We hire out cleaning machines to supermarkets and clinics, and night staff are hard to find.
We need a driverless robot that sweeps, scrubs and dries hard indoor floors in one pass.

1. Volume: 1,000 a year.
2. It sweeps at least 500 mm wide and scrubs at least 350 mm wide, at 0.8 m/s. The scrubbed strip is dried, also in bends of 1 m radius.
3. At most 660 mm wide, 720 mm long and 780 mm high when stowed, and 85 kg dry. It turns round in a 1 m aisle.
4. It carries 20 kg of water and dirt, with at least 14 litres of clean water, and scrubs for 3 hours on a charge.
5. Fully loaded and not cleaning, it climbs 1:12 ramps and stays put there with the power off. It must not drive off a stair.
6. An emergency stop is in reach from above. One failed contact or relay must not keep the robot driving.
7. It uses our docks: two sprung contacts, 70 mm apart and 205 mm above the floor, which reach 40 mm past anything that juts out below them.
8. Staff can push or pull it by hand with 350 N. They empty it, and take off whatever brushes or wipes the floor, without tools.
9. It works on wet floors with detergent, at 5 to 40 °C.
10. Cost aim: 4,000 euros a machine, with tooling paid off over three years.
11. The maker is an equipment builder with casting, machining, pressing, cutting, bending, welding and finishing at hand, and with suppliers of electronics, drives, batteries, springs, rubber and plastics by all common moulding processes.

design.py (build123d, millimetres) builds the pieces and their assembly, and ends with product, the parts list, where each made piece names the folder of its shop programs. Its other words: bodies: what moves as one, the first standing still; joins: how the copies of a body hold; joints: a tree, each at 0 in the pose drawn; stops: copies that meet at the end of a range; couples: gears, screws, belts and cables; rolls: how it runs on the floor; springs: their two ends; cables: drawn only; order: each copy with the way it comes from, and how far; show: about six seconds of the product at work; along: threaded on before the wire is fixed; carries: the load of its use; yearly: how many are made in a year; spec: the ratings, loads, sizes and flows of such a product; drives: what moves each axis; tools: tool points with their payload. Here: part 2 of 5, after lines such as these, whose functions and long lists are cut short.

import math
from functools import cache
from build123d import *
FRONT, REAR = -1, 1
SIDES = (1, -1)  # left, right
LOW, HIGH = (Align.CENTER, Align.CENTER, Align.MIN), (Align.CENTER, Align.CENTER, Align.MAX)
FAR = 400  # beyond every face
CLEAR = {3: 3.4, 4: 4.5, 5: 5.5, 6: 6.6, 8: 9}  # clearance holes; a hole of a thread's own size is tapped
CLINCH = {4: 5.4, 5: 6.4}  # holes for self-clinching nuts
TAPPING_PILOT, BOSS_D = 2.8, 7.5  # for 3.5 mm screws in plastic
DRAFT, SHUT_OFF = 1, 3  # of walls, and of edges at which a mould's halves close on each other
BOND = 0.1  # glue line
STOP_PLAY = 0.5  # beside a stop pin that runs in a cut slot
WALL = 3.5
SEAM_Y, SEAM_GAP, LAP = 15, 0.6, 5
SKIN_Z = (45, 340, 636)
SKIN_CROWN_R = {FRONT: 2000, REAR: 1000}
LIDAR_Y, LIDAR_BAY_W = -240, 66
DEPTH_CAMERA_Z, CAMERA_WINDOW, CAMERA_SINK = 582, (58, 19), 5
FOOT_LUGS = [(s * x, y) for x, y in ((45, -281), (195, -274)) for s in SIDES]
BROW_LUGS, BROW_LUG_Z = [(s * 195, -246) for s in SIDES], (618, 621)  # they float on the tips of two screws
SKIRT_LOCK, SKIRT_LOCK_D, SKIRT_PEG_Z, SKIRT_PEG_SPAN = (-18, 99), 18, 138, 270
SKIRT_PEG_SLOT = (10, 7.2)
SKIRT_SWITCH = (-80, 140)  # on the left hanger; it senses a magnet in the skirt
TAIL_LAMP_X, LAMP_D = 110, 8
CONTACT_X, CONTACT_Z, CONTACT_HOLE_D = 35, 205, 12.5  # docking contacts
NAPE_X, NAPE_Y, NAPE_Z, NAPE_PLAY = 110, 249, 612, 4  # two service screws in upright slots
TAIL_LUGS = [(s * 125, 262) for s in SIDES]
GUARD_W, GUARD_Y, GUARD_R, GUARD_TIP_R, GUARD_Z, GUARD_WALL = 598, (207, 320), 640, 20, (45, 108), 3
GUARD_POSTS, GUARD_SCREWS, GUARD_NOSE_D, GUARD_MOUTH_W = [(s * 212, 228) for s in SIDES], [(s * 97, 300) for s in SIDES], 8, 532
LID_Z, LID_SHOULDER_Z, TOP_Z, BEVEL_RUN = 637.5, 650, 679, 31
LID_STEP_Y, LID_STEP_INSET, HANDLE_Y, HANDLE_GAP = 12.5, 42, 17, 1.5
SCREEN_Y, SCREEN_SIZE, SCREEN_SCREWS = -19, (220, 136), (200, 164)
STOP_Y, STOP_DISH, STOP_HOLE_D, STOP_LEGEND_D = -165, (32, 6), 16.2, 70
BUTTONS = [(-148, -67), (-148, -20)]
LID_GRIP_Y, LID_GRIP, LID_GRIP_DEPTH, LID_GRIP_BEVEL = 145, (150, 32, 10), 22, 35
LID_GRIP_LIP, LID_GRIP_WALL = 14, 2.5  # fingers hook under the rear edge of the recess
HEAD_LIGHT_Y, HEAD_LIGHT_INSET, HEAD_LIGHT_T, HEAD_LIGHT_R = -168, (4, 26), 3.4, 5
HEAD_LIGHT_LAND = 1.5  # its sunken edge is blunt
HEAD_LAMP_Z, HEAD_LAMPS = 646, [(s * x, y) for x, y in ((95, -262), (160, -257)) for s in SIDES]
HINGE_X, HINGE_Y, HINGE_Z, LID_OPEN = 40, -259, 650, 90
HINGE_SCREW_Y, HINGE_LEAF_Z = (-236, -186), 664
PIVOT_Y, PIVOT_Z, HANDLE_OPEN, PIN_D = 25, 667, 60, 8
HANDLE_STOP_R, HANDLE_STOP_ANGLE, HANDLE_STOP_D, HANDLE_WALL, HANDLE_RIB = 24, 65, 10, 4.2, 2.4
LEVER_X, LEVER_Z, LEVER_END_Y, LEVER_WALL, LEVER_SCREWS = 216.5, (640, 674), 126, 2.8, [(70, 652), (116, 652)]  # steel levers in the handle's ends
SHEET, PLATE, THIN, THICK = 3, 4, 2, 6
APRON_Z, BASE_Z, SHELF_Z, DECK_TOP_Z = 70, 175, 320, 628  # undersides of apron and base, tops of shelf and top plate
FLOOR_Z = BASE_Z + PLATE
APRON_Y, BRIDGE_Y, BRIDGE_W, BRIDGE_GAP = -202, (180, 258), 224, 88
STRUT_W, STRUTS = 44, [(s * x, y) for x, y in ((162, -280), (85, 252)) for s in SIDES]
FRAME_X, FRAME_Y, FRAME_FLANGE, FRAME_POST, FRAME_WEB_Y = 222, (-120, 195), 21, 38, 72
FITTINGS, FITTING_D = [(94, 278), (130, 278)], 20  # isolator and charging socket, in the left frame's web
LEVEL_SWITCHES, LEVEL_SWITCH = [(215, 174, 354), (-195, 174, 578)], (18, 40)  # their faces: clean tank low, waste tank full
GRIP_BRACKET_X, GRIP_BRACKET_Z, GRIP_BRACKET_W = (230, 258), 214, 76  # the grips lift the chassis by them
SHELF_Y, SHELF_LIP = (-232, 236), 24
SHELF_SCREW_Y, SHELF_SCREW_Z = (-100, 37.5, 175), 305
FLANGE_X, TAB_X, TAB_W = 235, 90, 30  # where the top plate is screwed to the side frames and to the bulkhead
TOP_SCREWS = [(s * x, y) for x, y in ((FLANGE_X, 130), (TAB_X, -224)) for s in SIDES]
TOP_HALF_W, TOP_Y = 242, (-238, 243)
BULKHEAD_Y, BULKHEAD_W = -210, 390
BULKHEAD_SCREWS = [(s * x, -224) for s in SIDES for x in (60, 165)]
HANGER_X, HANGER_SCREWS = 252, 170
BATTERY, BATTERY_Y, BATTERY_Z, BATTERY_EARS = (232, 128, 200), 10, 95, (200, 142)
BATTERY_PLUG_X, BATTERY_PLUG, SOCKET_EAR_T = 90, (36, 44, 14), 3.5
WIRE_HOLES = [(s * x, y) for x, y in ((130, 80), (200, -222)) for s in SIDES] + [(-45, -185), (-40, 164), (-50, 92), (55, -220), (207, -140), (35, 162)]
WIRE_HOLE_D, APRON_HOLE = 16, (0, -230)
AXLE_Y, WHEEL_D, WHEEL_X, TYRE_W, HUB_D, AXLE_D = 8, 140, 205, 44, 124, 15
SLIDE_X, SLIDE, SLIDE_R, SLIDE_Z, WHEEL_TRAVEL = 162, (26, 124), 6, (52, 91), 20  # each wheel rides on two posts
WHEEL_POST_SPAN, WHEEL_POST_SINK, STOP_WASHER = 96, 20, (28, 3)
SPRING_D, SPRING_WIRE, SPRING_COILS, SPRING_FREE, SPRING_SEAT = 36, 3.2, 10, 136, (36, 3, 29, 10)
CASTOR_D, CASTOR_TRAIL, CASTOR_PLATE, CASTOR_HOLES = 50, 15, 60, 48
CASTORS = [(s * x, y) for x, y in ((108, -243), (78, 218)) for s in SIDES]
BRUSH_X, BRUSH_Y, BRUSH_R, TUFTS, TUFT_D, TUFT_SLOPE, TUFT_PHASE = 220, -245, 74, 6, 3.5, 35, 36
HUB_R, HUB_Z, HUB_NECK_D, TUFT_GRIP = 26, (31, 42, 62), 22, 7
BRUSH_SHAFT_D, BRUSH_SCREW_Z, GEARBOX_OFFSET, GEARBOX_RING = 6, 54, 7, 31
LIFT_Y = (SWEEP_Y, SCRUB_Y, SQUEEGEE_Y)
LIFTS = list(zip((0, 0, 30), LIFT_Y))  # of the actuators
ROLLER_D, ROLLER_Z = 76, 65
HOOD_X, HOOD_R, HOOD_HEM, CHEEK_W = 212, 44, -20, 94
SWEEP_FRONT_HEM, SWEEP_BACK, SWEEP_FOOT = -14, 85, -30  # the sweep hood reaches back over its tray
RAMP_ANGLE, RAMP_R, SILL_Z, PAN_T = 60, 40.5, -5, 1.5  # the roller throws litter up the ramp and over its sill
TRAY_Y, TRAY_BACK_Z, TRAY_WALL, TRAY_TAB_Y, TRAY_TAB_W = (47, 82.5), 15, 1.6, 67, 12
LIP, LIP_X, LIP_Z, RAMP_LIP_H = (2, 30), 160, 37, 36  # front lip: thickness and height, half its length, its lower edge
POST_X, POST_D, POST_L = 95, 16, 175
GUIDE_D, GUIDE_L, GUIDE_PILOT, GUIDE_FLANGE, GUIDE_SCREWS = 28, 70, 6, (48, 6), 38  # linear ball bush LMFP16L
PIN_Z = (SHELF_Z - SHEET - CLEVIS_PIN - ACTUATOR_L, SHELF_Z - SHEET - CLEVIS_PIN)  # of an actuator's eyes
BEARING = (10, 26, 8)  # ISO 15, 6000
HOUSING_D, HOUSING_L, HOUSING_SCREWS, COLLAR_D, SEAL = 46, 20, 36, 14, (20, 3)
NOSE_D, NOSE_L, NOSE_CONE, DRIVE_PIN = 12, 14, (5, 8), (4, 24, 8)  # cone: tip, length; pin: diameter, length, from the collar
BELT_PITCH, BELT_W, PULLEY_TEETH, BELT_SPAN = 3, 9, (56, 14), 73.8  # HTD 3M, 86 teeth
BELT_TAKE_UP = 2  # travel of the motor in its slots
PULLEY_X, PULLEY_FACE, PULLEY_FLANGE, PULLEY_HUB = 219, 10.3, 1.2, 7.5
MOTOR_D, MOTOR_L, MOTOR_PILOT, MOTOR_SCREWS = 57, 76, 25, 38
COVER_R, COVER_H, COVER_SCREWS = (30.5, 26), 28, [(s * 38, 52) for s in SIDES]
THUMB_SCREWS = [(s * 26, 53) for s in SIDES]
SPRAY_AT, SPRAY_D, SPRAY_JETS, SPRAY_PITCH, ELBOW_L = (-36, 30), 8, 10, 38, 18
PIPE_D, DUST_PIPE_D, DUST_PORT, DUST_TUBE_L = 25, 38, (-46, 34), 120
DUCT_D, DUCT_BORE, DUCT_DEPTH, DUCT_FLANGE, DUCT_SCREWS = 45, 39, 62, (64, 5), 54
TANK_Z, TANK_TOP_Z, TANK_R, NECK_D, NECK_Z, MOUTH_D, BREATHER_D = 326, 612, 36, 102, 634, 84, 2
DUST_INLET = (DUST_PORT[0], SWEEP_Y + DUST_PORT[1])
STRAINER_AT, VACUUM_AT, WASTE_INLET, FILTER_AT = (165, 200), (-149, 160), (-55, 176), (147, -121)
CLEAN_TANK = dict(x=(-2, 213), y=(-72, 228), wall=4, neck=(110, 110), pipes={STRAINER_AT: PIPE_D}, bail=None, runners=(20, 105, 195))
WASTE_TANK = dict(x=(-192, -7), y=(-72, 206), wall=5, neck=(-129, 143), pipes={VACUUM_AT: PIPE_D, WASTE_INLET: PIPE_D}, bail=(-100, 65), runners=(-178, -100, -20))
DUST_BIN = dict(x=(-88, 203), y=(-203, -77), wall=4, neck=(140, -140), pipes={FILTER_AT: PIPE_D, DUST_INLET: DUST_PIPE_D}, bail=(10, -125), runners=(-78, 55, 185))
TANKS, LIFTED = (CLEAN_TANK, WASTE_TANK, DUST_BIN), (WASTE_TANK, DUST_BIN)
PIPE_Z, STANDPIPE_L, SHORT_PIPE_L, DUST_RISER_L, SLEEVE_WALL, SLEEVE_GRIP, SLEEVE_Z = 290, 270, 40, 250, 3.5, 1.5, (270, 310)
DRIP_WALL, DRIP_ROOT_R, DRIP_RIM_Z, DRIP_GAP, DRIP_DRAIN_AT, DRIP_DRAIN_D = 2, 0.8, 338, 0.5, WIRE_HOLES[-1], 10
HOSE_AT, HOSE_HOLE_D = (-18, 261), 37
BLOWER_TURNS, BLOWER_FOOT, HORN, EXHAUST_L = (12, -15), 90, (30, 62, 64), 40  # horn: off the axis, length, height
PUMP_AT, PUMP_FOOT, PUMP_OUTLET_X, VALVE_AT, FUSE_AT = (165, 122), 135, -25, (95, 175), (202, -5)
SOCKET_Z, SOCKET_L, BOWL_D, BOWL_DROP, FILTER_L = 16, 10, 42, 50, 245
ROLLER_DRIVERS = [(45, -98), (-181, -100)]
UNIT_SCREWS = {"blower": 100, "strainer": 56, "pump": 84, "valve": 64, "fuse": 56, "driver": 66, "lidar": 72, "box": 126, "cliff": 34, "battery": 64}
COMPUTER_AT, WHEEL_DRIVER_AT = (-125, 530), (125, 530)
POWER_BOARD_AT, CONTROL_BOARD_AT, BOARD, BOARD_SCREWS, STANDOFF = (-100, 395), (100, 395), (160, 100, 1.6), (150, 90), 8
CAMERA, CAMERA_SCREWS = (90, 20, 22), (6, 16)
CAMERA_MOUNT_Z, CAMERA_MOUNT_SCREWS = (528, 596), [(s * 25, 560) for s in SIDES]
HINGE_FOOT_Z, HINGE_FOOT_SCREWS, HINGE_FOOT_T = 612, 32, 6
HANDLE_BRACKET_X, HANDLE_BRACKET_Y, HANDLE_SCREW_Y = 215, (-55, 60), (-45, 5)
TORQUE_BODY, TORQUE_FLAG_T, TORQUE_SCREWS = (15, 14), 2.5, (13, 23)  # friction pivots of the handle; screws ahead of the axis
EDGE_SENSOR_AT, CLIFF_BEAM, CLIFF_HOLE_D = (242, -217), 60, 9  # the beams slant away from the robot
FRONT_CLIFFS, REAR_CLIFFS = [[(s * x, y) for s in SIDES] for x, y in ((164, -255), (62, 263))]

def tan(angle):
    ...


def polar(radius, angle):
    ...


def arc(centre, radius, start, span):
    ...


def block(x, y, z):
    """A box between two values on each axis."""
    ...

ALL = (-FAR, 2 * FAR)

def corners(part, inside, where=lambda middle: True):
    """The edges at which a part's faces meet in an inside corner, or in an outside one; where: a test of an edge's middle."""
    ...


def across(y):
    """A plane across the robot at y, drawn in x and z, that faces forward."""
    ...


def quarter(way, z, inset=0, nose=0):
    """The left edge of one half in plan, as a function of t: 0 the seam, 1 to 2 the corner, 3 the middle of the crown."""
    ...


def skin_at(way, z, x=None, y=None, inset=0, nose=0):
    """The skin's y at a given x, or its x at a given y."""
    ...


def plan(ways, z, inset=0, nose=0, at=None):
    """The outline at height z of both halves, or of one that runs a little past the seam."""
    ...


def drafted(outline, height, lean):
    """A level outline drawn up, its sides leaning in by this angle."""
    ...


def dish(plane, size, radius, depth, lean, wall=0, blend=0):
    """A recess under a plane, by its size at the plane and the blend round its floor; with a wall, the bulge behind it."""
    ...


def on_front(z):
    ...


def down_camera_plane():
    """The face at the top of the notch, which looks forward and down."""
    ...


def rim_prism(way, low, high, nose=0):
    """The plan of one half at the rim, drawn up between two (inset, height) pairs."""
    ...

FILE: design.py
@cache
def crown(way, wall):
    """One half of the bevelled top, one wall under the skin."""
    with BuildPart() as form:
        add(rim_prism(way, (wall + 0.2, LID_Z - wall), (wall + 1.7, TOP_Z - wall)))
        level = lambda: [e for e in form.edges() if e.bounding_box().size.Z < 0.1 and e.center().Z > LID_Z + 1 and way * (e.center().Y - SEAM_Y) > 0]
        chamfer(level(), BEVEL_RUN - 1 - 0.6 * wall, TOP_Z - LID_SHOULDER_Z - 0.6 * wall, reference=form.faces().sort_by(Axis.Z)[-1])
        fillet(level(), 6 - wall)
    return form.part


def ahead_of(y, lean):
    with BuildPart() as room:
        with BuildSketch(Plane.YZ):
            Polygon((-FAR, LID_Z - 20), (y + 20 * tan(lean), LID_Z - 20), (y - 60 * tan(lean), LID_Z + 60), (-FAR, LID_Z + 60), align=None)
        extrude(amount=FAR, both=True)
    return room.part


def head_light_band(grow):
    outer, inner = HEAD_LIGHT_INSET
    with BuildPart() as band:
        add(rim_prism(FRONT, (outer - grow + 0.3, LID_Z - 8), (outer - grow - 0.7, TOP_Z + 5), 0.7))
        add(rim_prism(FRONT, (inner + grow - 1.5, LID_Z - 9), (inner + grow + 0.3, TOP_Z + 6), -0.7), mode=Mode.SUBTRACT)
        add(ahead_of(HEAD_LIGHT_Y + grow, -2), mode=Mode.INTERSECT)
        fillet([e for e in band.edges() if e.center().Y > HEAD_LIGHT_Y - 5 and e.bounding_box().size.Z > 30], HEAD_LIGHT_R + grow)
    return band.part


def bevel(way, drop, nose=0):
    """The cone of the bevel, lowered and run on past both its edges."""
    return rim_prism(way, *[(inset, LID_SHOULDER_Z + (inset - 0.7) * (TOP_Z - LID_SHOULDER_Z) / BEVEL_RUN - drop) for inset in (-25, 50)], nose)


@cache
def lid_form(wall):
    with BuildPart() as form:
        add(crown(FRONT, wall))
        add(ahead_of(LID_STEP_Y - wall, DRAFT), mode=Mode.INTERSECT)
        add(rim_prism(REAR, (LID_STEP_INSET + wall - 0.2, LID_Z - wall), (LID_STEP_INSET + wall + 0.6, TOP_Z - wall)))
        add(head_light_band(0.2 + 0.6 * wall) - bevel(FRONT, HEAD_LIGHT_T + BOND + 1.1 * wall, 0.1 * wall), mode=Mode.SUBTRACT)
        with Locations((0, STOP_Y, TOP_Z - STOP_DISH[1] - wall)):
            Cone(STOP_DISH[0] / 2 - 3 + 0.6 * wall, STOP_DISH[0] / 2 + 2 + 1.2 * wall, STOP_DISH[1] + 4 + wall, align=LOW, mode=Mode.SUBTRACT)
        if wall == WALL:  # inside corners of the lid: under its top, under the head light and at its steps
            fillet(corners(form.part, inside=False, where=lambda at: at.Y > SEAM_Y and at.Z > TOP_Z - 2 * wall), wall / 2)
            fillet(corners(form.part, inside=False, where=lambda at: at.Y < HEAD_LIGHT_Y and LID_Z < at.Z < LID_SHOULDER_Z - 2), wall / 2)
            fillet(corners(form.part, inside=False, where=lambda at: 0 < at.Y < SEAM_Y and at.Z > LID_Z), 1)
    return form.part


SCREEN_SEAT_Z = TOP_Z - 16
SCREEN_BOSSES = [(a * SCREEN_SCREWS[0] / 2, SCREEN_Y + b * SCREEN_SCREWS[1] / 2) for a in SIDES for b in SIDES]
HINGE_BOSSES = [(s * HINGE_X + 14, y) for s in SIDES for y in HINGE_SCREW_Y]
STOP_PATH = ((PIVOT_Y, PIVOT_Z), HANDLE_STOP_R, -HANDLE_STOP_ANGLE, HANDLE_OPEN)  # of the handle's stop pin
HANDLE_STOP = tuple(arc(*STOP_PATH) @ 0)[:2]


def bracket_notch():
    """In the lid's side walls, at its steps, so that it lifts off the handle's brackets."""
    with BuildPart() as cut:
        with BuildSketch(Plane.XY.offset(TOP_Z - WALL)):
            with Locations((HANDLE_BRACKET_X - 6, HANDLE_BRACKET_Y[1] / 2 + 2)):
                Rectangle(15, HANDLE_BRACKET_Y[1])
        extrude(amount=LID_Z - TOP_Z, taper=-SHUT_OFF)
        mirror(about=Plane.YZ)
    return cut.part


def under_head_light(x, y):
    return LID_SHOULDER_Z + (y - skin_at(FRONT, SKIN_Z[2], x=x) - 0.7) * (TOP_Z - LID_SHOULDER_Z) / BEVEL_RUN - HEAD_LIGHT_T


def lamp_holder(x, y):
    with BuildPart() as holder:
        with Locations((x, y, HEAD_LAMP_Z)):
            Cone(LAMP_D / 2 + 1.7, LAMP_D / 2 + 2.2, 25, align=LOW)
        split(bisect_by=Plane((x, y, under_head_light(x, y) - WALL / 2 - 0.5), z_dir=(x / SKIN_CROWN_R[FRONT], -1, BEVEL_RUN / (TOP_Z - LID_SHOULDER_Z))), keep=Keep.BOTTOM)
    return holder.part


LID_RIB_T, LID_RIB_H, LID_SPINE_H, CROSS_RIB_Y = 2, 10.5, 20, (-125, 95)
LID_RIBS = [  # place, size and height
    *[((s * 128, -15), (LID_RIB_T, 420), LID_SPINE_H) for s in SIDES],
    *[((0, y), (380, LID_RIB_T), LID_RIB_H) for y in CROSS_RIB_Y],
    *[((x, (y + CROSS_RIB_Y[0]) / 2), (LID_RIB_T, CROSS_RIB_Y[0] - y), LID_RIB_H) for x, y in HINGE_BOSSES[::2]],  # through the hinges' bosses
]


def lid_rib(at, size, height):
    """A rib with rounded roots, on a foot that lies within the lid's wall."""
    with BuildPart() as rib:
        with Locations((*at, TOP_Z - WALL)):
            Box(size[0] + 4, size[1] + 4, 1, align=LOW)
        with BuildSketch(Plane.XY.offset(TOP_Z - WALL)):
            with Locations(at):
                Rectangle(*size)
        extrude(amount=-height, taper=0.7)
        fillet(corners(rib.part, inside=True), WALL / 4)
    return rib.part


def make_lid(drilled=True):
    under = TOP_Z - WALL + 0.5
    with BuildPart() as lid:
        add(lid_form(0))
        add(lid_form(WALL), mode=Mode.SUBTRACT)
        add(bracket_notch(), mode=Mode.SUBTRACT)
        with BuildSketch(Plane.XY.offset(TOP_Z - WALL)):
            with Locations((0, LID_GRIP_Y)):
                RectangleRounded(*LID_GRIP)
        extrude(amount=WALL, taper=-LID_GRIP_BEVEL, mode=Mode.SUBTRACT)
        for places, z in ((SCREEN_BOSSES, SCREEN_SEAT_Z), (HINGE_BOSSES, HINGE_LEAF_Z)):
            with Locations(*[(*at, z) for at in places]):
                Cone(BOSS_D / 2, BOSS_D / 2 + 0.25, under - z, align=LOW)
                fillet(lid.edges(Select.LAST).group_by(Axis.Z)[-1], WALL / 4)
        add([lid_rib(*rib) for rib in LID_RIBS])
        with Locations(*[(*at, SCREEN_SEAT_Z) for at in SCREEN_BOSSES + HINGE_BOSSES]):
            Cylinder(TAPPING_PILOT / 2, under - SCREEN_SEAT_Z, align=LOW, mode=Mode.SUBTRACT)
        with BuildSketch(Plane.XY.offset(TOP_Z)):
            with Locations((0, SCREEN_Y)):
                RectangleRounded(*SCREEN_SIZE, 1.5)
            with Locations(*BUTTONS):
                Circle(9.7)
        extrude(amount=-WALL - 0.2, taper=DRAFT, mode=Mode.SUBTRACT)
        if drilled:
            with Locations((0, STOP_Y, TOP_Z - STOP_DISH[1])):
                Cylinder(STOP_HOLE_D / 2, 12, mode=Mode.SUBTRACT)
        add([lamp_holder(*at) for at in HEAD_LAMPS])
        fillet(corners(lid.part, inside=True, where=lambda at: any(math.dist(lamp, (at.X, at.Y)) < LAMP_D / 2 + 2.5 for lamp in HEAD_LAMPS)), WALL / 4)
        with Locations(*[(*at, HEAD_LAMP_Z) for at in HEAD_LAMPS]):
            Cylinder(LAMP_D / 2 + 0.05, 30, align=LOW, mode=Mode.SUBTRACT)
    return lid.part


GRIP_CUP = (LID_GRIP[0] + 1, LID_GRIP[1] + 1 + LID_GRIP_LIP), LID_GRIP[2], LID_GRIP_DEPTH - WALL, 6  # size, radius, depth, lean


def make_grip_cup():
    """Bonded under the lid's recess, and wider than its mouth; z = 0 is the face of its flange."""
    (length, width), radius, *_ = GRIP_CUP
    with BuildPart() as cup:
        with BuildSketch():
            RectangleRounded(length + 18, width + 18, radius + 9)
        extrude(amount=-LID_GRIP_WALL, taper=2)
        add(dish(Plane.XY, *GRIP_CUP, LID_GRIP_WALL, LID_GRIP_WALL / 2) & block(ALL, ALL, (-FAR, -1)))
        fillet(corners(cup.part, inside=True), LID_GRIP_WALL / 2)
        add(dish(Plane.XY, *GRIP_CUP, blend=LID_GRIP_WALL / 2), mode=Mode.SUBTRACT)
    return cup.part


def make_head_light():
    with BuildPart() as strip:
        add(head_light_band(-0.4))
        add(bevel(FRONT, 0), mode=Mode.INTERSECT)
        add(bevel(FRONT, HEAD_LIGHT_T), mode=Mode.SUBTRACT)
        split(bisect_by=Plane.XY.offset(LID_SHOULDER_Z + HEAD_LIGHT_LAND))
    return strip.part


@cache
def handle_form(wall):
    inner = LID_STEP_INSET - HANDLE_GAP - wall
    with BuildPart() as form:
        add(crown(REAR, wall))
        add(ahead_of(HANDLE_Y + wall, -DRAFT), mode=Mode.SUBTRACT)
        add(rim_prism(REAR, (inner, LID_Z - 10), (inner - 1, TOP_Z + 10)), mode=Mode.SUBTRACT)
        with BuildSketch(Plane.YZ):  # the front ends are eased for the swing
            Polygon((HANDLE_Y - 1, TOP_Z - 4.5 - 1.4 * wall), (HANDLE_Y + 5.5 + 1.4 * wall, TOP_Z + 2), (HANDLE_Y - 1, TOP_Z + 2), align=None)
        extrude(amount=FAR, both=True, mode=Mode.SUBTRACT)
    return form.part


LEVER_SEAT_Y, LEVER_SEAT_Z, LEVER_SEAT_R, LEVER_STOCK = LEVER_END_Y + 7, TOP_Z - WALL, 6.5, 2.2


def lever_seat(stock=0):
    """The recess for a lever, in the inner face of the handle's left end; it is moulded with stock and draft, and milled flat."""
    with BuildPart() as seat:
        with BuildSketch(level(LEVER_SEAT_Z)):
            with Locations((LEVER_X + THICK - stock, LEVER_SEAT_Y - stock)):
                RectangleRounded(30, LEVER_SEAT_Y, LEVER_SEAT_R - stock, align=(Align.MAX, Align.MAX))
        extrude(amount=LID_Z - LEVER_SEAT_Z - 1, taper=-SHUT_OFF * bool(stock))
        if stock:  # the mould shuts off at its ends; between them, less draft keeps the wall thin
            with BuildSketch(level(LEVER_SEAT_Z)):
                with Locations((LEVER_X + THICK - 0.5, LEVER_SEAT_Y - 1.5)):
                    RectangleRounded(11, LEVER_SEAT_Y - HANDLE_Y - 2, 5, align=(Align.MAX, Align.MAX))
            extrude(amount=LID_Z - LEVER_SEAT_Z - 1, taper=-0.6)
    return seat.part


def lever_cheek():
    """The wall behind that recess."""
    foot, x = LID_Z - 5, LEVER_X + THICK + LEVER_WALL
    with BuildPart() as cheek:
        with BuildSketch(level(foot)):
            with Locations((x - (LEVER_SCREWS[0][1] - foot) * tan(0.6), LEVER_SEAT_Y + LEVER_WALL)):
                RectangleRounded(40, LEVER_SEAT_Y, LEVER_SEAT_R + LEVER_WALL, align=(Align.MAX, Align.MAX))
        extrude(amount=50, taper=-0.6)
    return cheek.part


def both_ends(shape):
    return [shape, shape.mirror(Plane.YZ)]


def make_handle(machined=True):
    outer, inner = [quarter(REAR, SKIN_Z[2], inset) for inset in (2, LID_STEP_INSET - HANDLE_GAP - 2)]
    nodes = [Vector((inner, outer)[k % 2](t)) for k, t in enumerate((0.93, 1.15, 1.45, 1.75, 2.05, 2.3, 2.55, 2.8, 3))]
    with BuildPart() as handle:
        add(handle_form(0))
        add(handle_form(HANDLE_WALL) - both_ends(lever_cheek()), mode=Mode.SUBTRACT)
        with BuildPart():  # zigzag ribs keep the open section from twisting
            for a, b in zip(nodes, nodes[1:]):
                with BuildSketch(Plane.XY.offset(LID_Z + 2)):
                    with Locations(Location((a + b) / 2, math.degrees(math.atan2((b - a).Y, (b - a).X)))):
                        Rectangle((b - a).length - 2, HANDLE_RIB)
                extrude(amount=40, taper=-0.55)
            mirror(about=Plane.YZ)
            add(handle_form(WALL / 2), mode=Mode.INTERSECT)
        add(both_ends(lever_seat(0 if machined else LEVER_STOCK)), mode=Mode.SUBTRACT)
        if machined:
            with Locations(*[Plane.YZ.offset(s * (LEVER_X + THICK)) * Location(at) for s in SIDES for at in LEVER_SCREWS]):
                Cylinder(CLEAR[5] / 2, 12, mode=Mode.SUBTRACT)
    return handle.part


# ---------------------------------------------------------------- chassis
def strip(plane, line, t):
    """The section of sheet that is bent along a line, with an inner radius of one thickness; the metal lies left of the line."""
    ways = [(Vector(b) - Vector(a)).normalized() for a, b in zip(line, line[1:])]
    lefts = [Vector(-w.Y, w.X) for w in ways]
    other = [Vector(p) + (a + b) * (t / (1 + a.dot(b))) for p, a, b in zip(line, lefts[:1] + lefts, lefts + lefts[-1:])]
    with BuildSketch(plane) as section:
        Polygon(*line, *[(p.X, p.Y) for p in other[::-1]], align=None)
        for k in range(1, len(line) - 1):
            turns_left = ways[k - 1].cross(ways[k]).Z > 0
            for corner, radius in ((line[k], t * (1 + turns_left)), (other[k], t * (2 - turns_left))):
                fillet(section.vertices().sort_by_distance(Vector(corner))[0], radius)
    return section.sketch


def bore(plane, d, places, length=20):
    """Holes across a plane, in the piece that is being built."""
    with Locations(*[plane * Location(at) for at in places]):
        Cylinder(d / 2, length, mode=Mode.SUBTRACT)


def stop_slot(centre, radius, start, span, pin):
    """An arched slot in the sketch that is being drawn: a pin runs free of its sides, and its ends stop the pin."""
    short = math.degrees(STOP_PLAY / 2 / radius)
    SlotArc(arc(centre, radius, start + short, span - 2 * short), pin + STOP_PLAY)


def level(z):
    return Plane.XY.offset(z)


def beside(x):
    """A plane along the robot at x, drawn in y and z, that faces left."""
    return Plane.YZ.offset(x)


def pair(at, span, angle=0):
    dx, dy = polar(span / 2, angle)
    return [(at[0] + s * dx, at[1] + s * dy) for s in SIDES]


def grid(at, size):
    return [(at[0] + a * size[0] / 2, at[1] + b * size[1] / 2) for a in SIDES for b in SIDES]


def ring(d, count, phase=0, at=(0, 0)):
    return [tuple(c + v for c, v in zip(at, polar(d / 2, phase + 360 * k / count))) for k in range(count)]


def each(places, spread, *sizes):
    return [p for at in places for p in spread(at, *sizes)]


AXLE_Z = WHEEL_D / 2
SPRINGS = [(s * SLIDE_X, AXLE_Y) for s in SIDES]
WHEEL_POSTS, POSTS = each(SPRINGS, pair, WHEEL_POST_SPAN, 90), [(s * POST_X, y) for y in LIFT_Y for s in SIDES]
BUSH_BOLTS, WHEEL_BUSH_BOLTS = [[p for at in places for p in ring(GUIDE_SCREWS, 4, 45, at)] for places in (POSTS, WHEEL_POSTS)]
BRUSHES = [(s * BRUSH_X, BRUSH_Y) for s in SIDES]
BLOWERS = [VACUUM_AT, FILTER_AT]
BATTERY_SCREWS, SOCKET_BOLTS = grid((0, BATTERY_Y), BATTERY_EARS), pair((BATTERY_PLUG_X, BATTERY_Y), UNIT_SCREWS["battery"], 90)
HANGER_BOLTS = each([(s * (HANGER_X - 14), SKIRT_LOCK[0]) for s in SIDES], pair, HANGER_SCREWS, 90)
GEARBOX_SCREWS = [p for x, y in BRUSHES for p in ring(GEARBOX_RING, 3, 90, (x, y + GEARBOX_OFFSET))]
UNIT_BOLTS = [
    *[p for at, turn in zip(BLOWERS, BLOWER_TURNS) for p in pair(at, UNIT_SCREWS["blower"], BLOWER_FOOT + turn)],
    *pair(STRAINER_AT, UNIT_SCREWS["strainer"]),
    *pair(PUMP_AT, UNIT_SCREWS["pump"], PUMP_FOOT),
    *pair(VALVE_AT, UNIT_SCREWS["valve"]),
    *pair(FUSE_AT, UNIT_SCREWS["fuse"], 90),
    *each(ROLLER_DRIVERS, pair, UNIT_SCREWS["driver"], 90),
    *pair((0, LIDAR_Y + 15), UNIT_SCREWS["lidar"]),
]
CASTOR_BOLTS, CLIFF_BOLTS = each(CASTORS, grid, (CASTOR_HOLES, CASTOR_HOLES)), each(FRONT_CLIFFS + REAR_CLIFFS, pair, UNIT_SCREWS["cliff"])
SPIGOTS = {at: d for tank in LIFTED for at, d in tank["pipes"].items()}  # under the drip tray
BRACKET_BOLTS = [(s * FLANGE_X, y) for s in SIDES for y in HANDLE_SCREW_Y]


def make_base_plate():
    with BuildPart() as base:
        extrude(plan([FRONT, REAR], BASE_Z, 9), amount=PLATE, dir=(0, 0, 1))
        with Locations((0, BATTERY_Y, BASE_Z)):
            Box(BATTERY[0] + 2, BATTERY[1] + 2, 20, mode=Mode.SUBTRACT)
        top = level(BASE_Z)
        bore(top, GUIDE_D + 0.3, POSTS + WHEEL_POSTS)
        bore(top, 32, LIFTS)
        bore(top, BOWL_D + 2, [STRAINER_AT])
        bore(top, HOSE_HOLE_D, [HOSE_AT])
        bore(top, DUCT_D + 1, [DUST_INLET])
        bore(top, WIRE_HOLE_D, WIRE_HOLES)
        bore(top, CLIFF_HOLE_D, REAR_CLIFFS)
        bore(top, CLEAR[5], GUARD_POSTS)
        bore(top, 5, SPRINGS)
        bore(top, 4, BATTERY_SCREWS + HANGER_BOLTS + pair(DUST_INLET, DUCT_SCREWS, 90) + CLIFF_BOLTS[4:])
        bore(top, 4, BUSH_BOLTS + WHEEL_BUSH_BOLTS + UNIT_BOLTS + TAIL_LUGS)
    return base.part


def make_apron():
    with BuildPart() as apron:
        extrude(plan([FRONT], APRON_Z, 7), amount=SHEET, dir=(0, 0, 1))
        add(block(ALL, (APRON_Y - 2 * SHEET, FAR), ALL), mode=Mode.SUBTRACT)
        extrude(strip(Plane.YZ, [(APRON_Y - 20, APRON_Z), (APRON_Y, APRON_Z), (APRON_Y, BASE_Z)], SHEET), amount=BRUSH_X - 40, both=True)
        bore(across(APRON_Y), 45, [(x, 140) for x in range(-120, 121, 60)])
        floor = level(APRON_Z)
        bore(floor, CLINCH[5], CASTOR_BOLTS[:8])
        bore(floor, 12.4, BRUSHES)
        bore(floor, WIRE_HOLE_D, [APRON_HOLE])
        bore(floor, CLIFF_HOLE_D, FRONT_CLIFFS)
        bore(floor, CLEAR[3], GEARBOX_SCREWS)
        bore(floor, CLINCH[4], FOOT_LUGS + CLIFF_BOLTS[:4])
        bore(floor, CLEAR[4], [(s * EDGE_SENSOR_AT[0], EDGE_SENSOR_AT[1]) for s in SIDES])
    return apron.part


def make_castor_bridge():
    with BuildPart() as bridge:
        extrude(strip(Plane.YZ, [(BRIDGE_Y[0], BASE_Z), (BRIDGE_Y[0], APRON_Z), (BRIDGE_Y[1], APRON_Z)], SHEET), amount=BRIDGE_W / 2, both=True)
        with BuildSketch(level(APRON_Z)):
            with Locations((0, BRIDGE_Y[1])):
                RectangleRounded(BRIDGE_GAP, 2 * (BRIDGE_Y[1] - BRIDGE_Y[0] - 18), 8)
        extrude(amount=SHEET, mode=Mode.SUBTRACT)
        with BuildSketch(across(BRIDGE_Y[0])):  # a key reaches the pins of both lifts through it
            with Locations((LIFTS[2][0] / 2, PIN_Z[0] - 6)):
                SlotCenterToCenter(LIFTS[2][0], 34)
        extrude(amount=-SHEET, mode=Mode.SUBTRACT)
        bore(level(APRON_Z), CLINCH[5], CASTOR_BOLTS[8:])
        bore(level(APRON_Z), 14, POSTS[4:])
    return bridge.part


def make_strut():
    with BuildPart() as strut:
        Box(STRUT_W, SHEET, BASE_Z - APRON_Z - SHEET, align=LOW)
    return strut.part


def make_grip_bracket():
    (back, tip), top = GRIP_BRACKET_X, GRIP_BRACKET_Z + SHEET
    with BuildPart() as bracket:
        extrude(strip(Plane.XZ, [(tip, top), (back, top), (back, FLOOR_Z)], SHEET), amount=GRIP_BRACKET_W / 2, both=True)
    return bracket.part


GUARD_ARM_Y = STRUTS[2][1] + SHEET / 2


def make_guard_arm():
    reach = GUARD_SCREWS[0][1] - GUARD_ARM_Y
    with BuildPart() as arm:
        add(block((-10, 10), (-reach, 6), (-PLATE, 0)))
        fillet(arm.edges().filter_by(Axis.Z).group_by(Axis.Y)[-1], 5)
        bore(Plane.XY, 4, [(0, 0)])
    return arm.part


FRAME_MIDDLE = sum(FRAME_Y) / 2


def side_frame(side):
    length, top = FRAME_Y[1] - FRAME_Y[0], DECK_TOP_Z - SHEET
    with BuildPart() as frame:
        add(block((0, SHEET), (-length / 2, length / 2), (FLOOR_Z, top - 2 * SHEET)))
        extrude(strip(Plane.XZ, [(FRAME_FLANGE, top), (0, top), (0, top - 20)], SHEET), amount=length / 2 - 45, both=True)
        with BuildSketch(Plane.YZ):
            front, rear = FRAME_Y[0] + FRAME_POST, FRAME_Y[1] - FRAME_POST
            for low, high, end in ((FLOOR_Z + 20, SHELF_Z - 32, FRAME_WEB_Y if side > 0 else rear), (SHELF_Z + 20, top - 40, rear)):
                with Locations(((front + end) / 2 - FRAME_MIDDLE, (low + high) / 2)):
                    RectangleRounded(end - front, high - low, 25)
        extrude(amount=SHEET, mode=Mode.SUBTRACT)
        bore(Plane.YZ, LEVEL_SWITCH[0] + 0.4, [(y - FRAME_MIDDLE, z) for x, y, z in LEVEL_SWITCHES if x * side > 0])
        if side > 0:
            bore(Plane.YZ, FITTING_D + 0.4, [(y - FRAME_MIDDLE, z) for y, z in FITTINGS])
        bore(Plane.YZ, CLEAR[5], [(y - FRAME_MIDDLE, SHELF_SCREW_Z) for y in SHELF_SCREW_Y])
        bore(level(top), CLINCH[4], [(FLANGE_X - FRAME_X, TOP_SCREWS[0][1] - FRAME_MIDDLE)])
        bore(level(top), CLINCH[5], [(FLANGE_X - FRAME_X, y - FRAME_MIDDLE) for y in HANDLE_SCREW_Y])
        if side < 0:
            mirror(about=Plane.YZ, mode=Mode.REPLACE)
    return frame.part


def make_left_side_frame():
    return side_frame(1)


def make_right_side_frame():
    return side_frame(-1)


def make_skirt_hanger():
    reach = SKIRT_PEG_SPAN / 2 + 15
    with BuildPart() as hanger:
        extrude(strip(Plane.XZ, [(SHEET, SKIRT_LOCK[1] - 12), (SHEET, BASE_Z), (-24, BASE_Z)], SHEET), amount=HANGER_SCREWS / 2 + 10, both=True)
        add(block((0, SHEET), (-reach, reach), (SKIRT_PEG_Z - 20, BASE_Z - 3 * SHEET)))
        with BuildSketch(Plane.YZ) as relief:
            with Locations(*[(s * (20 + reach), SKIRT_PEG_Z - 59) for s in SIDES]):
                RectangleRounded(2 * reach, 100, 12)
        extrude(amount=SHEET, mode=Mode.SUBTRACT)
        bore(Plane.YZ, CLINCH[5], [(0, SKIRT_LOCK[1])])
        bore(Plane.YZ, CONTACT_HOLE_D, [(SKIRT_SWITCH[0] - SKIRT_LOCK[0], SKIRT_SWITCH[1])])  # used on the left
        with BuildSketch(Plane.YZ):  # the pegs level the skirt, and are free along it
            with Locations(*pair((0, SKIRT_PEG_Z), SKIRT_PEG_SPAN)):
                SlotOverall(*SKIRT_PEG_SLOT)
        extrude(amount=SHEET, mode=Mode.SUBTRACT)
        bore(level(BASE_Z), CLEAR[4], pair((-14, 0), HANGER_SCREWS, 90))
    return hanger.part


def make_shelf():
    edge = FRAME_X - 2 * SHEET
    with BuildPart() as shelf:
        with BuildSketch(level(SHELF_Z)):
            with Locations((0, sum(SHELF_Y) / 2)):
                RectangleRounded(2 * edge, SHELF_Y[1] - SHELF_Y[0], 35)
        extrude(amount=-SHEET)
        sides = [(FRAME_X, SHELF_Z - SHELF_LIP), (FRAME_X, SHELF_Z), (-FRAME_X, SHELF_Z), (-FRAME_X, SHELF_Z - SHELF_LIP)]
        extrude(strip(across(FRAME_MIDDLE), sides, SHEET), amount=150, both=True)
        extrude(strip(Plane.YZ, [(0, SHELF_Z), (SHELF_Y[0] - 2 * SHEET, SHELF_Z), (SHELF_Y[0] - 2 * SHEET, SHELF_Z - SHELF_LIP)], SHEET), amount=170, both=True)
        for s in SIDES:
            bore(beside(s * FRAME_X), CLINCH[5], [(y, SHELF_SCREW_Z) for y in SHELF_SCREW_Y])
        for at, d in {**{at: d + 1 for at, d in SPIGOTS.items()}, STRAINER_AT: PIPE_D, DRIP_DRAIN_AT: DRIP_DRAIN_D + 4}.items():
            bore(level(SHELF_Z), d + 2, [at])
        bore(level(SHELF_Z), 4, SOCKET_BOLTS)
        bore(level(SHELF_Z), CLINCH[4], BULKHEAD_SCREWS)
    return shelf.part

BOX_SCREWS = each([COMPUTER_AT, WHEEL_DRIVER_AT], pair, UNIT_SCREWS["box"], 90)
STANDOFFS = each([POWER_BOARD_AT, CONTROL_BOARD_AT], grid, BOARD_SCREWS)
HINGE_BOLTS = each([(s * HINGE_X, HINGE_FOOT_Z) for s in SIDES], pair, HINGE_FOOT_SCREWS)


def make_bulkhead():
    top, back = DECK_TOP_Z - SHEET, BULKHEAD_Y + SHEET
    with BuildPart() as bulkhead:
        extrude(strip(Plane.YZ, [(SHELF_Y[0], SHELF_Z), (back, SHELF_Z), (back, top - 3 * SHEET)], SHEET), amount=BULKHEAD_W / 2, both=True)
        half = TAB_X - TAB_W / 2 - SHEET
        add(block((-half, half), (BULKHEAD_Y, back), (top - 20, top)))  # takes the lid's hinges
        for x, y in TOP_SCREWS[2:]:
            extrude(strip(beside(x), [(back, top - 20), (back, top), (y - 10, top)], SHEET), amount=TAB_W / 2, both=True)
        face = across(BULKHEAD_Y)
        bore(face, CLINCH[4], BOX_SCREWS + CAMERA_MOUNT_SCREWS + HINGE_BOLTS, 8)
        bore(face, 3, STANDOFFS, 8)
        bore(level(SHELF_Z), CLEAR[4], BULKHEAD_SCREWS, 8)
        bore(level(top), CLINCH[4], TOP_SCREWS[2:], 8)
    return bulkhead.part


def make_top_plate():
    with BuildPart() as plate:
        with BuildSketch(level(DECK_TOP_Z)) as shape:
            left = [(TOP_HALF_W - 36, TOP_Y[0] - 18), (TOP_HALF_W, TOP_Y[0] + 40), (TOP_HALF_W, TOP_Y[1])]
            Polygon(*left, *[(-x, y) for x, y in left[::-1]], align=None)
            fillet(shape.vertices().group_by(Axis.Y)[-1], 102)
            with Locations((0, TOP_Y[0] - 20)):
                RectangleRounded(2 * BROW_LUGS[0][0] - 30, 40, 5, mode=Mode.SUBTRACT)
            with Locations((0, BULKHEAD_Y)):  # for the hinges
                Rectangle(2 * HINGE_X + 48, 80, mode=Mode.SUBTRACT)
            for (x0, x1), (y0, y1) in [(tank["x"], tank["y"]) for tank in LIFTED]:  # the waste tank and the dust bin lift out through it
                with Locations(((x0 + x1) / 2, (y0 + y1) / 2)):
                    RectangleRounded(x1 - x0 + 6, y1 - y0 + 6, TANK_R + 3, mode=Mode.SUBTRACT)
            with Locations(((DUST_BIN["x"][0] + WASTE_TANK["x"][1]) / 2, WASTE_TANK["y"][0] - 2)):
                RectangleRounded(WASTE_TANK["x"][1] - DUST_BIN["x"][0] + 6, 2 * TANK_R + 10, 3, mode=Mode.SUBTRACT)
        extrude(amount=-SHEET)
        for s in SIDES:
            extrude(strip(beside(s * NAPE_X), [(NAPE_Y, NAPE_Z - 9), (NAPE_Y, DECK_TOP_Z), (NAPE_Y - 20, DECK_TOP_Z)], SHEET), amount=20, both=True)
        top = level(DECK_TOP_Z)
        bore(top, NECK_D + 3, [CLEAN_TANK["neck"]])
        bore(top, CLEAR[4], TOP_SCREWS)
        bore(top, CLINCH[4], BROW_LUGS)
        bore(top, CLEAR[5], BRACKET_BOLTS)
        bore(across(NAPE_Y), CLINCH[4], [(s * NAPE_X, NAPE_Z) for s in SIDES], 8)
    return plate.part


TORQUE_BOLTS = [(PIVOT_Y - ahead, PIVOT_Z) for ahead in TORQUE_SCREWS]


def handle_bracket(side):
    x, (front, rear), top = HANDLE_BRACKET_X - PLATE, HANDLE_BRACKET_Y, LEVER_Z[1]
    with BuildPart() as bracket:
        extrude(strip(across((front + rear) / 2), [(x, top), (x, DECK_TOP_Z), (TOP_HALF_W, DECK_TOP_Z)], PLATE), amount=(rear - front) / 2, both=True)
        with BuildSketch(beside(x)):
            Polygon((front, DECK_TOP_Z + 24), (TORQUE_BOLTS[1][0] - 8, top), (front, top), align=None)
            stop_slot(*STOP_PATH, HANDLE_STOP_D)
        extrude(amount=PLATE, mode=Mode.SUBTRACT)
        bore(beside(x), PIN_D + 0.2, [(PIVOT_Y, PIVOT_Z)], 10)
        bore(beside(x), 4, TORQUE_BOLTS, 10)
        bore(level(DECK_TOP_Z), CLEAR[5], BRACKET_BOLTS[:2], 10)
        if side < 0:
            mirror(about=Plane.YZ, mode=Mode.REPLACE)
    return bracket.part


def make_left_handle_bracket():
    return handle_bracket(1)


def make_right_handle_bracket():
    return handle_bracket(-1)


SHAFT_FLAT = PIN_D / 2 - 1


def make_handle_lever():
    """Takes the handle's moment to its pivot and its stop pin; a flat keys it to the friction shaft."""
    (low, high), nose = LEVER_Z, PIVOT_Y - 7
    with BuildPart() as lever:
        with BuildSketch(Plane.YZ) as shape:
            Polygon((nose, high), (nose, PIVOT_Z - 10), (HANDLE_STOP[0] - 9, low - 2), (HANDLE_STOP[0] + 12, low - 2), (LEVER_END_Y, low + 3), (LEVER_END_Y, high), align=None)
            fillet(shape.vertices(), 5)
        extrude(amount=THICK / 2, both=True)
        with BuildSketch(Plane.YZ):
            with Locations((PIVOT_Y, PIVOT_Z)):
                Circle(PIN_D / 2 + 0.05)
            with Locations((PIVOT_Y, PIVOT_Z + SHAFT_FLAT + 0.05)):
                Rectangle(PIN_D, 2, align=(Align.CENTER, Align.MIN), mode=Mode.SUBTRACT)
        extrude(amount=THICK, both=True, mode=Mode.SUBTRACT)
        bore(Plane.YZ, PIN_D + 0.2, [HANDLE_STOP])
        bore(Plane.YZ, CLEAR[5], LEVER_SCREWS)
    return lever.part


CAMERA_PLANES = [on_front(DEPTH_CAMERA_Z).offset(-CAMERA_SINK - WALL - 1), down_camera_plane().offset(-WALL - 1)]
CAMERA_BOLTS = [tuple(plane.from_local_coords((0, 0, -depth)))[1:] for plane in CAMERA_PLANES for depth in CAMERA_SCREWS]


def make_camera_mount():
    half, (low, high), reach = CAMERA[0] / 2 + THIN, CAMERA_MOUNT_Z, -275
    with BuildPart() as mount:
        extrude(strip(level(low), [(half, reach), (half, BULKHEAD_Y), (-half, BULKHEAD_Y), (-half, reach)], THIN), amount=high - low, dir=(0, 0, 1))
        with BuildSketch(Plane.YZ):
            Polygon((reach, low), (reach + 10, low), (reach, low + 8), align=None)
        extrude(amount=half, both=True, mode=Mode.SUBTRACT)
        bore(Plane.YZ, CLEAR[3], CAMERA_BOLTS, 2 * half)
        bore(across(BULKHEAD_Y), CLEAR[4], CAMERA_MOUNT_SCREWS)
    return mount.part


def turned(*steps, hollow=()):
    """A round piece along z: steps and hollows are (diameter, from, to)."""
    with BuildPart() as piece:
        for d, low, high in steps:
            with Locations((0, 0, low)):
                Cylinder(d / 2, high - low, align=LOW)
        ends = piece.edges().filter_by(GeomType.CIRCLE).group_by(Axis.Z)
        chamfer(ends[0] + ends[-1], EASE)
        for d, low, high in hollow:
            with Locations((0, 0, low)):
                Cylinder(d / 2, high - low, align=LOW, mode=Mode.SUBTRACT)
    return piece.part


EASE = 0.5  # lead-in at the ends of turned pieces
GUARD_POST_L, GUARD_NOSE_L, GUARD_POST_TAP, M6_DEPTH = BASE_Z - GUARD_Z[1], GUARD_WALL + 0.3, 12, 14


def make_guard_post():
    taps = [(5, -GUARD_NOSE_L, GUARD_POST_TAP - GUARD_NOSE_L), (5, GUARD_POST_L - GUARD_POST_TAP, GUARD_POST_L)]
    return turned((GUARD_NOSE_D, -GUARD_NOSE_L, 0), (12, 0, GUARD_POST_L), hollow=taps)


def make_handle_pin():
    return turned((PIN_D, 0.5 - THICK, 0), (HANDLE_STOP_D, 0, LEVER_X - HANDLE_BRACKET_X + PLATE + 1))


# ---------------------------------------------------------------- wheel suspension
SLIDE_TOP = SLIDE_Z[1]
WHEEL_POST_Z = (SLIDE_TOP - WHEEL_POST_SINK, BASE_Z + GUIDE_PILOT + WHEEL_TRAVEL)
WHEEL_POST_L, POST_SOCKET_D, AXLE_SCREW_SPAN = WHEEL_POST_Z[1] - WHEEL_POST_Z[0], POST_D + 0.04, 13


def make_wheel_slide():
    """Holds a hub motor's axle between two posts."""
    posts = pair((0, 0), WHEEL_POST_SPAN, 90)
    with BuildPart() as slide:
        with BuildSketch(level(SLIDE_Z[0])):
            RectangleRounded(*SLIDE, SLIDE_R)
        extrude(amount=SLIDE_TOP - SLIDE_Z[0])
        bore(level(SLIDE_TOP), POST_SOCKET_D, posts, 2 * WHEEL_POST_SINK)
        chamfer(slide.edges().filter_by(GeomType.CIRCLE).filter_by(lambda e: e.is_closed).group_by(Axis.Z)[-1], EASE)
        bore(level(SLIDE_Z[0]), CLEAR[6], posts, 2 * WHEEL_POST_SINK)
        bore(Plane.YZ, AXLE_D, [(0, AXLE_Z)], SLIDE[0])
        bore(level(SLIDE_Z[0]), 6, pair((0, 0), AXLE_SCREW_SPAN), 2 * (AXLE_Z - SLIDE_Z[0]))
        bore(level(SLIDE_TOP), 5, [(0, 0)], 2 * (SLIDE_TOP - AXLE_Z))
    return slide.part


def make_wheel_post():
    return turned((POST_D, 0, WHEEL_POST_L), hollow=[(6, 0, M6_DEPTH), (6, WHEEL_POST_L - M6_DEPTH, WHEEL_POST_L)])


def make_spring_seat():
    d, t, spigot, high = SPRING_SEAT
    return turned((d, 0, t), (spigot, t, t + high), hollow=[(CLEAR[5], 0, t + high)])


SPRING_Z = (SLIDE_TOP + SPRING_SEAT[1], BASE_Z - SPRING_SEAT[1])


def tube(outer, inner, length):
    with BuildPart() as piece:
        Cylinder(outer / 2, length, align=LOW)
        Cylinder(inner / 2, length, align=LOW, mode=Mode.SUBTRACT)
    return piece.part


def make_wheel_spring():
    return tube(SPRING_D, SPRING_D - 2 * SPRING_WIRE, SPRING_Z[1] - SPRING_Z[0])


# ---------------------------------------------------------------- side brushes
TUFT_ROOT_Z = TUFT_D / 2 + (BRUSH_R - HUB_R) * tan(TUFT_SLOPE) - 0.3
HUB_BORE, TUFT_HOLE_D = (BRUSH_SHAFT_D + 0.05, 13), TUFT_D - 0.1
MAGNET_SEAT = (5.94, 3)  # under the shaft's end; a 6 mm magnet is pressed into it
HUB_PROFILE = [
    (0, HUB_Z[0]),
    (HUB_R - (TUFT_ROOT_Z - HUB_Z[0]) * tan(TUFT_SLOPE), HUB_Z[0]),
    (HUB_R + 3, TUFT_ROOT_Z + 3 / tan(TUFT_SLOPE)),
    (HUB_R + 3, HUB_Z[1]),
    (HUB_NECK_D / 2, HUB_Z[1]),
    (HUB_NECK_D / 2, HUB_Z[2] - EASE),
    (HUB_NECK_D / 2 - EASE, HUB_Z[2]),
    (0, HUB_Z[2]),
]
TUFT_SEATS = [Location((0, 0, 0), TUFT_PHASE + 360 * k / TUFTS) * Location((HUB_R, 0, TUFT_ROOT_Z), (0, 90 + TUFT_SLOPE, 0)) for k in range(TUFTS)]


def make_brush_hub():
    with BuildPart() as hub:
        with BuildSketch(Plane.XZ):
            Polygon(*HUB_PROFILE, align=None)
        revolve(axis=Axis.Z)
        with Locations((0, 0, HUB_Z[2])):
            Cylinder(HUB_BORE[0] / 2, HUB_BORE[1], align=HIGH, mode=Mode.SUBTRACT)
            Cylinder(MAGNET_SEAT[0] / 2, HUB_BORE[1] + MAGNET_SEAT[1], align=HIGH, mode=Mode.SUBTRACT)
        bore(across(HUB_NECK_D / 2), 4, [(0, BRUSH_SCREW_Z)], HUB_NECK_D)
        with Locations(*TUFT_SEATS):
            Cylinder(TUFT_HOLE_D / 2, 2 * TUFT_GRIP, mode=Mode.SUBTRACT)
    return hub.part


# ---------------------------------------------------------------- decks and lifts
def hood(front_hem, back, back_hem):
    with BuildPart() as piece:
        extrude(strip(Plane.YZ, [(back, back_hem), (back, HOOD_R), (-HOOD_R, HOOD_R), (-HOOD_R, front_hem)], THIN), amount=HOOD_X, both=True)
        bore(level(HOOD_R), CLEAR[6], pair((0, 0), 2 * POST_X))
    return piece.part


def make_sweep_hood():
    with BuildPart() as piece:
        add(hood(SWEEP_FRONT_HEM, SWEEP_BACK, SWEEP_FOOT))
        bore(level(HOOD_R), DUST_PIPE_D - 3, [DUST_PORT])
    return piece.part


def make_scrub_hood():
    return hood(HOOD_HEM, HOOD_R, HOOD_HEM)


def on_ramp(z):
    """The point of the ramp's face at this height; the face clears the bristles by the thickness of its lip."""
    y0, z0 = polar(RAMP_R, RAMP_ANGLE - 90)
    return y0 + (z - z0) / tan(RAMP_ANGLE), z


def make_sweep_pan():
    """The ramp behind the roller, and the floor on which the litter tray slides."""
    with BuildPart() as pan:
        extrude(strip(Plane.YZ, [on_ramp(SILL_Z), on_ramp(SWEEP_FOOT), (SWEEP_BACK - THIN, SWEEP_FOOT)], PAN_T), amount=HOOD_X, both=True)
    return pan.part


TRAY_Z, TRAY_X = SWEEP_FOOT + PAN_T, (0.5 - HOOD_X, HOOD_X + PLATE - 0.5)


def tray_form(wall):
    with BuildSketch(level(TRAY_Z + wall)) as floor:
        with Locations((sum(TRAY_X) / 2, sum(TRAY_Y) / 2)):
            RectangleRounded(TRAY_X[1] - TRAY_X[0] - 2 * wall - 1.6, TRAY_Y[1] - TRAY_Y[0] - 2 * wall - 1.6, 4 - wall)
    with BuildPart() as form:
        add(drafted(floor.sketch, TRAY_BACK_Z - TRAY_Z, -DRAFT))
        fillet(form.faces().sort_by(Axis.Z)[0].edges(), 1.5 * TRAY_WALL - wall)
    return form.part


def over_tray():
    """The tray's front wall ends under the sill, and its ends rise from there to its back."""
    with BuildPart() as room:
        with BuildSketch(Plane.YZ):
            Polygon((0, SILL_Z - 1), (TRAY_Y[0] + 5, SILL_Z - 1), (TRAY_Y[1] - 5, TRAY_BACK_Z), (FAR, TRAY_BACK_Z), (FAR, FAR), (0, FAR), align=None)
        extrude(amount=FAR, both=True)
    return room.part


def over_tab():
    """The room over the tray's tab, and its width up the end wall."""
    with BuildPart() as room:
        with BuildSketch(Plane.YZ):
            Polygon(*[(TRAY_TAB_Y + s * (TRAY_TAB_W / 2 + rise * tan(SHUT_OFF)), TRAY_Z + rise) for s, rise in ((-1, 0), (1, 0), (1, 60), (-1, 60))], align=None)
        extrude(amount=FAR)
    return room.part


def make_litter_tray():
    with BuildPart() as tray:
        add(tray_form(0))
        with BuildSketch(level(TRAY_Z)):  # a tab to draw it out by
            with Locations((TRAY_X[1] + 2, TRAY_TAB_Y)):
                RectangleRounded(20, TRAY_TAB_W, 3)
        extrude(amount=TRAY_WALL, taper=-SHUT_OFF)
        with BuildPart():  # over the tab, the wall is drafted the other way
            with BuildSketch(across(TRAY_TAB_Y)):
                Polygon((TRAY_X[1] - 4, TRAY_Z), (TRAY_X[1] + 0.3, TRAY_Z), (TRAY_X[1] - 0.1, TRAY_BACK_Z), (TRAY_X[1] - 4, TRAY_BACK_Z), align=None)
            extrude(amount=TRAY_TAB_W, both=True)
            add(over_tab(), mode=Mode.INTERSECT)
        add([tray_form(TRAY_WALL), over_tray()], mode=Mode.SUBTRACT)
    return tray.part


def make_ramp_lip():
    with BuildPart() as lip:
        Box(2 * HOOD_X, RAMP_LIP_H, LIP[0], align=(Align.CENTER, Align.MIN, Align.MIN))
    return lip.part


def make_hood_lip():
    with BuildPart() as lip:
        Box(2 * LIP_X, LIP[1], LIP[0], align=(Align.CENTER, Align.MIN, Align.MIN))
    return lip.part


CHEEK_TOP = THUMB_SCREWS[0][1] + 9
HOUSING_BOLTS, MOTOR_BOLTS = ring(HOUSING_SCREWS, 3, 90), ring(MOTOR_SCREWS, 4, 45, (0, BELT_SPAN))


def cheek_outline(front, back, low):
    with BuildSketch(Plane.YZ) as outline:
        with Locations(((front + back) / 2, (CHEEK_TOP + low) / 2)):
            RectangleRounded(back - front, CHEEK_TOP - low, 3)
    return outline.sketch


def sweep_cheek_outline():
    """Its front corner is cut away for the side brush's tufts."""
    front, back, low = -HOOD_R - 1, SWEEP_BACK + THIN, -COVER_R[0]
    with BuildSketch(Plane.YZ) as outline:
        Polygon((front, CHEEK_TOP), (front, SWEEP_FRONT_HEM), (front + 23, low), (back, low), (back, CHEEK_TOP), align=None)
        fillet(outline.vertices(), 3)
    return outline.sketch


def drive_cheek(outline, sprayed):
    with BuildPart() as cheek:
        extrude(outline, amount=PLATE, dir=(1, 0, 0))
        with Locations(Plane.YZ * Location((0, BELT_SPAN))):
            Cylinder(MOTOR_D / 2 + 2, PLATE, align=LOW)
        bore(Plane.YZ, BEARING[1] - 4, [(0, 0)])
        with BuildSketch(Plane.YZ):  # the motor slides up to tension the belt
            for width, places in ((MOTOR_PILOT + 0.6, [(0, BELT_SPAN)]), (CLEAR[4], MOTOR_BOLTS)):
                with Locations(*places):
                    SlotCenterToCenter(BELT_TAKE_UP, width, rotation=90)
        extrude(amount=PLATE, mode=Mode.SUBTRACT)
        bore(Plane.YZ, CLEAR[4], HOUSING_BOLTS)
        bore(Plane.YZ, 4, COVER_SCREWS)
        if sprayed:
            bore(Plane.YZ, SPRAY_D + 0.2, [SPRAY_AT])
    return cheek.part


def make_drive_cheek():
    return drive_cheek(cheek_outline(-CHEEK_W / 2, CHEEK_W / 2, -COVER_R[0]), True)


def make_sweep_drive_cheek():
    return drive_cheek(sweep_cheek_outline(), False)


def service_cheek(outline, *windows):
    with BuildPart() as cheek:
        extrude(outline, amount=PLATE, dir=(1, 0, 0))
        with BuildSketch(Plane.YZ):
            with Locations((0, -ROLLER_D / 2)):
                SlotCenterToCenter(ROLLER_D, ROLLER_D + 3, rotation=90)
            for at, size in windows:
                with Locations(at):
                    RectangleRounded(*size, 2)
        extrude(amount=PLATE, mode=Mode.SUBTRACT)
        bore(Plane.YZ, 4, THUMB_SCREWS)
    return cheek.part


def make_service_cheek():
    return service_cheek(cheek_outline(-CHEEK_W / 2, CHEEK_W / 2, HOOD_HEM - 3))


def make_sweep_service_cheek():
    """The litter tray is drawn out through it too."""
    front, back = TRAY_Y[0] - 1, SWEEP_BACK - THIN
    return service_cheek(sweep_cheek_outline(), (((front + back) / 2, TRAY_BACK_Z - 28), (back - front, 60)))


END_PLATE_T, END_POCKET, END_SEAT_D = 3, BEARING[2] + 1, BEARING[1] - 0.06


def end_plate(outline, ribs):
    """Carries the roller's free bearing; it lies on the service cheek at z = 0."""
    with BuildPart() as plate:
        extrude(outline, amount=END_PLATE_T, taper=2)
        Cone(BEARING[1] / 2 + 3.3, BEARING[1] / 2 + 2.8, END_POCKET + 3.5, align=LOW)
        fillet(corners(plate.part, inside=True), END_PLATE_T / 2)
        extrude(ribs, amount=4, taper=2)
        Cylinder(END_SEAT_D / 2, END_POCKET, align=LOW, mode=Mode.SUBTRACT)
        Cylinder(BEARING[1] / 2 - 2, END_POCKET + 1, align=LOW, mode=Mode.SUBTRACT)
        bore(Plane.XY, CLEAR[4], THUMB_SCREWS)
    return plate.part


def make_sweep_end_plate():
    front, back = 2 - HOOD_R, SWEEP_BACK - 1
    with BuildSketch() as outline:
        with Locations(((front + back) / 2, (CHEEK_TOP + HOOD_HEM) / 2)):
            RectangleRounded(back - front, CHEEK_TOP - HOOD_HEM, 10)
        with Locations((TRAY_TAB_Y, HOOD_HEM)):
            SlotOverall(44, 16, rotation=90, mode=Mode.SUBTRACT)
    with BuildSketch(level(END_PLATE_T)) as ribs:
        SlotArc(arc((0, 0), 24, -35, 250), 2)
        SlotArc(arc((TRAY_TAB_Y, -6), 11, 10, 160), 2)
        with Locations((front + 4, 24), (42, 20), (back - 4, 30)):
            SlotOverall(46, 2, rotation=90)
    return end_plate(outline.sketch, ribs.sketch)


def make_scrub_end_plate():
    with BuildSketch() as outline:
        with Locations((0, (CHEEK_TOP + HOOD_HEM - 4) / 2)):
            RectangleRounded(CHEEK_W, CHEEK_TOP - HOOD_HEM + 4, 14)
    with BuildSketch(level(END_PLATE_T)) as ribs:
        SlotCenterPoint((11, 7), (0, 0), 42)
        SlotCenterPoint((11, 7), (0, 0), 38, mode=Mode.SUBTRACT)
    return end_plate(outline.sketch, ribs.sketch)


def cover_form(wall):
    big, small = (r - wall for r in COVER_R)
    lean = math.degrees(math.asin((big - small) / BELT_SPAN))
    (ax, ay), (bx, by) = polar(big, lean), polar(small, lean)
    with BuildSketch(level(-wall)) as outline:
        with BuildLine():
            ThreePointArc((-ax, ay), (0, -big), (ax, ay))
            Line((ax, ay), (bx, BELT_SPAN + by))
            ThreePointArc((bx, BELT_SPAN + by), (0, BELT_SPAN + small), (-bx, BELT_SPAN + by))
            Line((-bx, BELT_SPAN + by), (-ax, ay))
        make_face()
    with BuildPart() as form:
        add(drafted(outline.sketch, COVER_H, DRAFT))
        fillet(form.faces().sort_by(Axis.Z)[-1].edges(), 3.5 - wall)
    return form.part


def make_belt_cover():
    with BuildPart() as cover:
        add(cover_form(0))
        with BuildSketch():
            with Locations((0, COVER_SCREWS[0][1])):
                SlotCenterToCenter(2 * COVER_SCREWS[0][0], 13)
        extrude(amount=THIN, taper=2)
        add(cover_form(THIN), mode=Mode.SUBTRACT)
        bore(Plane.XY, CLEAR[4], COVER_SCREWS)
    return cover.part


def make_bearing_housing():
    with BuildPart() as housing:
        add(turned((HOUSING_D, 0, HOUSING_L), hollow=[(BEARING[1], 0, 2 * BEARING[2]), (SEAL[0], 0, HOUSING_L)]))
        Cone(BEARING[1] / 2 + EASE, BEARING[1] / 2, EASE, align=LOW, mode=Mode.SUBTRACT)
        bore(Plane.XY, 4, HOUSING_BOLTS, 2 * HOUSING_L)
    return housing.part


STUB_END_X = PULLEY_X + PULLEY_FACE + 2 * PULLEY_FLANGE + PULLEY_HUB
STUB_JOURNAL = round(STUB_END_X - HOOD_X) + 2 * BEARING[2]
COLLAR_L = 5
ROLLER_X = (-HOOD_X + 2 * BEARING[2] + COLLAR_L, HOOD_X - 2)


def make_drive_stub():
    with BuildPart() as stub:
        add(turned((BEARING[0], -STUB_JOURNAL, 0), (COLLAR_D, 0, COLLAR_L), (NOSE_D, COLLAR_L, COLLAR_L + NOSE_L)))
        with Locations((0, 0, COLLAR_L + NOSE_L - EASE)):  # finds the roller's bore
            Cone(NOSE_D / 2, NOSE_CONE[0] / 2, NOSE_CONE[1], align=LOW)
        bore(Plane.YZ, DRIVE_PIN[0], [(0, COLLAR_L + DRIVE_PIN[2])])
    return stub.part


SPRAY_L, SPRAY_WALL, JET_D = 2 * HOOD_X + PLATE + 14, 1, 1.2
JETS = [HOOD_X + (k - (SPRAY_JETS - 1) / 2) * SPRAY_PITCH for k in range(SPRAY_JETS)]


def make_spray_tube():
    with BuildPart() as spray:
        add(tube(SPRAY_D, SPRAY_D - 2 * SPRAY_WALL, SPRAY_L))
        bore(beside(SPRAY_D / 2), JET_D, [(0, z) for z in JETS], SPRAY_D)
    return spray.part


SPIGOT_L, SPIGOT_WALL, PIPE_WALL = 20, 1.5, 2


def make_hose_spigot():
    return tube(PIPE_D, PIPE_D - 2 * SPIGOT_WALL, SPIGOT_L)


def make_dust_tube():
    return tube(DUST_PIPE_D, DUST_PIPE_D - 2 * SPIGOT_WALL, DUST_TUBE_L)


SPOUT_TOP = PIPE_Z - 2 - FLOOR_Z
